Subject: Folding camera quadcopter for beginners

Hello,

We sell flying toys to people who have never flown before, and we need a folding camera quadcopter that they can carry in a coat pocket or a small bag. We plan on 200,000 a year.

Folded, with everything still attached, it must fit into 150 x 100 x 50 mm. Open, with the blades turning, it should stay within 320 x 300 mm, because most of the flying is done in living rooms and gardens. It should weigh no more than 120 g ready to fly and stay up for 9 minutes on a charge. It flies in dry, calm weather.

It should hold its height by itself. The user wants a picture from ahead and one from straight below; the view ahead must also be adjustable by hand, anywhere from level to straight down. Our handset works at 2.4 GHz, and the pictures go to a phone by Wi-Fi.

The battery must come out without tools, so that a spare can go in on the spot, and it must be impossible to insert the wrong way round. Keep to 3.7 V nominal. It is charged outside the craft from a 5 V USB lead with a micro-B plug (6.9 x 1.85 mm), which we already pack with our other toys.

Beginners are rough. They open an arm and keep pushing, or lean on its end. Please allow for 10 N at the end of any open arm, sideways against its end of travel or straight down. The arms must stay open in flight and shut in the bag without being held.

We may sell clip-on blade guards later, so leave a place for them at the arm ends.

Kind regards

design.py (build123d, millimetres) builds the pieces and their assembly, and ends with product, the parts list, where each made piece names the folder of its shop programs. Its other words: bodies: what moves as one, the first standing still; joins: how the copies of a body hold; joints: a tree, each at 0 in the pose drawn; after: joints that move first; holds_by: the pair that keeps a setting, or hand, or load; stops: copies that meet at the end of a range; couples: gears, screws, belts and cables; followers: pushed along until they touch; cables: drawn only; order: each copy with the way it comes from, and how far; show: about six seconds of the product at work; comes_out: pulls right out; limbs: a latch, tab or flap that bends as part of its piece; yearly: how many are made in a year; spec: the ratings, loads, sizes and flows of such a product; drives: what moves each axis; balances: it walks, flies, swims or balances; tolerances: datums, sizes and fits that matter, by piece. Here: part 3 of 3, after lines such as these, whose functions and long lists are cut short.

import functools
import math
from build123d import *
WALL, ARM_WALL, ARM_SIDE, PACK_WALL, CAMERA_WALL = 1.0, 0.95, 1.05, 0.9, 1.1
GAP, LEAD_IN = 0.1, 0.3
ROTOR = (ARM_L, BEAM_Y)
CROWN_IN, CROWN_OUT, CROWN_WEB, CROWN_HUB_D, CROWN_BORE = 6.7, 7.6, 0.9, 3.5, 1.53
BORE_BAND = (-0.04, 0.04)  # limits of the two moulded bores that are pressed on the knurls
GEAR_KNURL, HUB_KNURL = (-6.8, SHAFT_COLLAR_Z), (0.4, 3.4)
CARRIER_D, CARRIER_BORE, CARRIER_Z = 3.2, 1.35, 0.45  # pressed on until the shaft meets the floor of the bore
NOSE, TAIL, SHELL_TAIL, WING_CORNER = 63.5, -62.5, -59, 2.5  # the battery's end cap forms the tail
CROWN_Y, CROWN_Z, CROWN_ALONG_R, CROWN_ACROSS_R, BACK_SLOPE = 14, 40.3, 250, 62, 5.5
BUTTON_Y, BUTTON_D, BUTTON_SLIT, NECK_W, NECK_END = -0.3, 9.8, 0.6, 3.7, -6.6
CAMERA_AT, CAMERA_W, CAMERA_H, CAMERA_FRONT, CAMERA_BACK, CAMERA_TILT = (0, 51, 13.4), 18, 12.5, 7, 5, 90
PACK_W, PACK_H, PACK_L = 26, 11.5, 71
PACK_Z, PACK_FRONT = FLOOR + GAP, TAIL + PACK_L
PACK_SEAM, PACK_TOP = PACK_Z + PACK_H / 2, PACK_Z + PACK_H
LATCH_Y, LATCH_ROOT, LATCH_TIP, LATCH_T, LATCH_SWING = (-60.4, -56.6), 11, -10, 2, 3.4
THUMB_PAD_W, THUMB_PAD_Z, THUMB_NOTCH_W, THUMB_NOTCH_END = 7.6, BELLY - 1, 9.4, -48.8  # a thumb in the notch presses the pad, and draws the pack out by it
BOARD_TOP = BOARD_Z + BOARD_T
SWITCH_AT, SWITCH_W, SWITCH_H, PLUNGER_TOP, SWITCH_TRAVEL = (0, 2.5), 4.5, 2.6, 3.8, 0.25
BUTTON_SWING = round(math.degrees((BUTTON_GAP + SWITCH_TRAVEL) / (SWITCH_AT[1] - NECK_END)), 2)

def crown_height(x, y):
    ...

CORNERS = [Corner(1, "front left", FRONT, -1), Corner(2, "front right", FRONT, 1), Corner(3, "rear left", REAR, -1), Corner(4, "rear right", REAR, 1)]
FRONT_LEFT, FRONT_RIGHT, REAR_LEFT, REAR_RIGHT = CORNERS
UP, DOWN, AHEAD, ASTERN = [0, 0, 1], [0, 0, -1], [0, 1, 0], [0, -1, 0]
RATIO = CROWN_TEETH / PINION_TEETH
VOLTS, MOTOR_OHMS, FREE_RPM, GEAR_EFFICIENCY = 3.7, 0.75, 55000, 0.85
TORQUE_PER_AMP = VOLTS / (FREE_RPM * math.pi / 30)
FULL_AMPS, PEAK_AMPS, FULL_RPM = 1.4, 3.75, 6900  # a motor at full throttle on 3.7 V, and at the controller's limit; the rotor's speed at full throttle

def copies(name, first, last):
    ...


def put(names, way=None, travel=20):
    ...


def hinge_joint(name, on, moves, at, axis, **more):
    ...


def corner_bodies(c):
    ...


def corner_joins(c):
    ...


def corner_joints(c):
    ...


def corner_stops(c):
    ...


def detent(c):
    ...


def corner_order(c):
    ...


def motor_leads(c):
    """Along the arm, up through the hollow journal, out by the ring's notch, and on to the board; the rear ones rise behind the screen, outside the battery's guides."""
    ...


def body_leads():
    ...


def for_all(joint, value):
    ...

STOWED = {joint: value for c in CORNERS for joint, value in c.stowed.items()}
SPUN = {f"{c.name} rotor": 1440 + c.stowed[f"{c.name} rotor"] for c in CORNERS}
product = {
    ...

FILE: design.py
    "bodies": {
        "body": ["Frame-1"],
        "camera": ["Camera front-1", "Camera back-1", "Camera module-1", *copies("Camera screw", 1, 2), *copies("Friction ring", 1, 2)],
        "battery": ["Battery tray-1", "Battery lid-1", "Cell-1", "Charge board-1", "Battery socket-1"],
        "plunger": ["Switch plunger-1"],
        **{name: members for c in CORNERS for name, members in corner_bodies(c).items()},
    },
    "joins": [
        ["Top shell-1", "Lightning window-1", "stake"], ["Head lamp-1", "Nose grille-1", "glue"], ["Head lamp-2", "Nose grille-1", "glue"],
        ["Barometer foam-1", "Top shell-1", "glue"],  # by its upper face; the open cells of its dry underside let the air reach the barometer's port
        ["Battery lid-1", "Battery tray-1", "weld"],
        ["Camera module-1", "Camera front-1", "glue"], ["Camera module-2", "Belly cover-1", "glue"],
        ["Cell-1", "Battery tray-1", "glue"],  # double-sided tape
        ["Power switch-1", "Flight board-1", "solder"], ["Battery socket-1", "Charge board-1", "solder"], ["Battery plug-1", "Flight board-1", "solder"],
        *[join for name in ("Wi-Fi", "Lamp") for join in ([f"{name} socket-1", "Flight board-1", "solder"], [f"{name} plug-1", f"{name} socket-1", "press"])],
        *[join for c in CORNERS for join in corner_joins(c)],
    ],
    "joints": [
        *[joint for c in CORNERS for joint in corner_joints(c)],
        hinge_joint("camera tilt", "body", "camera", CAMERA_AT, [-1, 0, 0], range=[0, CAMERA_TILT], holds_by=["Friction ring-1", "Belly cover-1"]),
        {"name": "battery", "type": "slide", "on": "body", "moves": "battery", "at": [0, TAIL, PACK_SEAM], "axis": ASTERN, "range": [0, PACK_L + 2], "comes_out": True,
         "after": {"battery latch": LATCH_SWING}, "holds_by": ["battery latch", "Belly cover-1"]},
        {"name": "switch", "type": "slide", "on": "body", "moves": "plunger", "at": [*SWITCH_AT, BOARD_TOP + SWITCH_H], "axis": DOWN, "range": [0, SWITCH_TRAVEL]},
    ],
    "stops": [
        *[stop for c in CORNERS for stop in corner_stops(c)],
        {"joint": "camera tilt", "at": 0, "between": ["Camera back-1", "Belly cover-1"]},
        {"joint": "camera tilt", "at": CAMERA_TILT, "between": ["Camera back-1", "Frame-1"]},
        {"joint": "battery", "at": 0, "between": ["Battery tray-1", "Belly cover-1"]},
    ],
    "couples": [{"follows": f"{c.name} motor", "drive": f"{c.name} rotor", "ratio": RATIO, "between": [f"Pinion-{c.number}", f"Crown gear-{c.number}"]} for c in CORNERS],
    "limbs": [
        *[detent(c) for c in CORNERS],
        {"name": "power button", "of": "Top shell-1", "box": [[(BUTTON_SLIT - BUTTON_D) / 2, NECK_END + GAP, BOARD_TOP + SWITCH_H], [(BUTTON_D - BUTTON_SLIT) / 2, BUTTON_Y + (BUTTON_D - BUTTON_SLIT) / 2, CROWN_Z + 1]],
         "at": [0, NECK_END, crown_height(0, NECK_END) - WALL / 2], "axis": [-1, 0, 0], "range": [0, BUTTON_SWING]},
        {"name": "battery latch", "of": "Battery tray-1", "box": [[LATCH_TIP - 0.3, LATCH_Y[0] - 0.3, THUMB_PAD_Z - GAP], [LATCH_ROOT - 0.5, LATCH_Y[1] + 0.3, PACK_Z + LATCH_T + GAP]],
         "at": [LATCH_ROOT, sum(LATCH_Y) / 2, PACK_Z + LATCH_T / 2], "axis": AHEAD, "range": [0, LATCH_SWING]},
    ],
    "followers": [
        *[{"joint": f"{c.name} detent", "between": [f"{c.name} detent", c.cover], "toward": -1} for c in CORNERS],
        {"joint": "switch", "between": ["Switch plunger-1", "power button"], "toward": -1},
    ],
    "drives": [{"joint": f"{c.name} rotor", "by": [f"Motor-{c.number}", f"Motor shaft-{c.number}"], "rated": round(FULL_AMPS * TORQUE_PER_AMP * RATIO * GEAR_EFFICIENCY, 4),
                "peak": round(PEAK_AMPS * TORQUE_PER_AMP * RATIO * GEAR_EFFICIENCY, 4), "speed": 6 * FULL_RPM} for c in CORNERS],
    "tolerances": {name: {"features": [{"at": [0, 0, sum(knurl) / 2], "d": bore, "size": list(BORE_BAND)}]}
                   for name, knurl, bore in (("Hub base", HUB_KNURL, CARRIER_BORE), ("Crown gear", GEAR_KNURL, CROWN_BORE))},
    "balances": True,  # it flies

    #   USB gives the charger 5 V, 0.45 A, with the pack out of the craft.
    # Motors 1 to 4: 1.05 A each at hover (6050 rpm at the rotor, 25.5 gf), 1.4 A at full power on 3.7 V (6900 rpm, 33 gf) and 1.65 A on a fresh cell (40 gf),
    #   by MOSFETs Q1 to Q4, each through its own pair of leads in the arm's hollow journal. The controller reads each motor's current on a shunt, R21 to R24:
    #   it ramps a start to stay under the peak of 3.75 A, and cuts all four when one takes over 3 A for 0.2 s, which warms a blocked motor's can by 2 K.
    # The power switch wakes the controller, which turns on Q5 for the Wi-Fi module and the head lamps.
    # Wi-Fi module: 3.7 V, 0.3 A and serial data by three leads and a keyed plug; it feeds both cameras by their ribbons.
    # Head lamps: 3.7 V, 15 mA each, by two leads each and one keyed plug. Gyro, barometer, power switch and blue lamp sit on that board.
    # There are no brakes, encoders or stop button: the controller cuts the MOSFETs, and pulling the battery isolates all.
    "cables": [*[cable for c in CORNERS for cable in motor_leads(c)], *body_leads()],
    "order": [  # the frame lies upside down in a nest that bears the pods while the belly goes on; leads are soldered and plugged from above, before the top shell goes on
        *[step for c in CORNERS for step in corner_order(c)],
        {"group": "board", "steps": [put("Flight board-1"), put(["Power switch-1", "Switch plunger-1"], UP), put(["Wi-Fi socket-1", "Lamp socket-1"], UP), put("Battery plug-1", DOWN)]},
        {"group": "nose", "steps": [put("Nose grille-1"), put(copies("Head lamp", 1, 2), ASTERN)]},
        {"group": "top", "steps": [put("Top shell-1"), put("Lightning window-1", DOWN), put("Barometer foam-1", DOWN)]},
        {"group": "camera head", "steps": [put("Camera front-1"), put("Camera module-1", ASTERN), put("Camera back-1", ASTERN), put(copies("Camera screw", 1, 2), ASTERN),
                                           put("Friction ring-1", [-1, 0, 0]), put("Friction ring-2", [1, 0, 0])]},
        {"group": "belly", "steps": [put("Belly cover-1"), put(["Camera module-2", "Wi-Fi module-1"], UP, 25), put("@camera head", UP, 25)]},
        {"group": "charger", "steps": [put("Charge board-1"), put("Battery socket-1", UP)]},
        {"group": "pack", "steps": [put("Battery tray-1"), put("Cell-1", UP), put("@charger", UP), put("Battery lid-1", UP)]},
        put("Frame-1"), put("@board", UP, 35), put(copies("Board screw", 1, 4), UP), put("@nose", UP),
        put("@rear left arm unit", DOWN, 30), put("@rear right arm unit", DOWN, 30), put("@belly", DOWN, 30), put(copies("Body screw", 6, 11), DOWN, 30),
        put(["Wi-Fi plug-1", "Lamp plug-1"], UP), put("@front left arm unit", UP, 40), put("@front right arm unit", UP, 40), put("@top", UP, 30), put(copies("Body screw", 1, 5), DOWN, 30),
        put("@pack", ASTERN, PACK_L + 5),
    ],
    "show": [
        {"move": {"power button": BUTTON_SWING}, "seconds": 0.2},
        {"light": True, "move": {"power button": 0}, "seconds": 0.2},
        {"move": {**for_all("rotor", 720), "camera tilt": CAMERA_TILT}, "seconds": 1.3, "steady": True},
        {"move": {**SPUN, "camera tilt": 0}, "seconds": 1.6, "steady": True},
        {"move": {**STOWED, **SPUN}, "seconds": 1},
        {"move": {f"{c.name} fold": c.hinge.fold for c in CORNERS[2:]}, "seconds": 1},
        {"move": {f"{c.name} fold": c.hinge.fold for c in CORNERS[:2]}, "seconds": 1},
    ],
    "spec": {"grams": 90, "volts": VOLTS, "watts": 14, "run_hours": 0.15,
             # A hand that pushes a pod on against the open stop, or down
             "loads": [{"on": c.arm, "newtons": 10, "way": way, "at": c.point(*ROTOR, 0)} for c in (FRONT_RIGHT, REAR_RIGHT) for way in (c.way(0, 1, 0), DOWN)]},
}
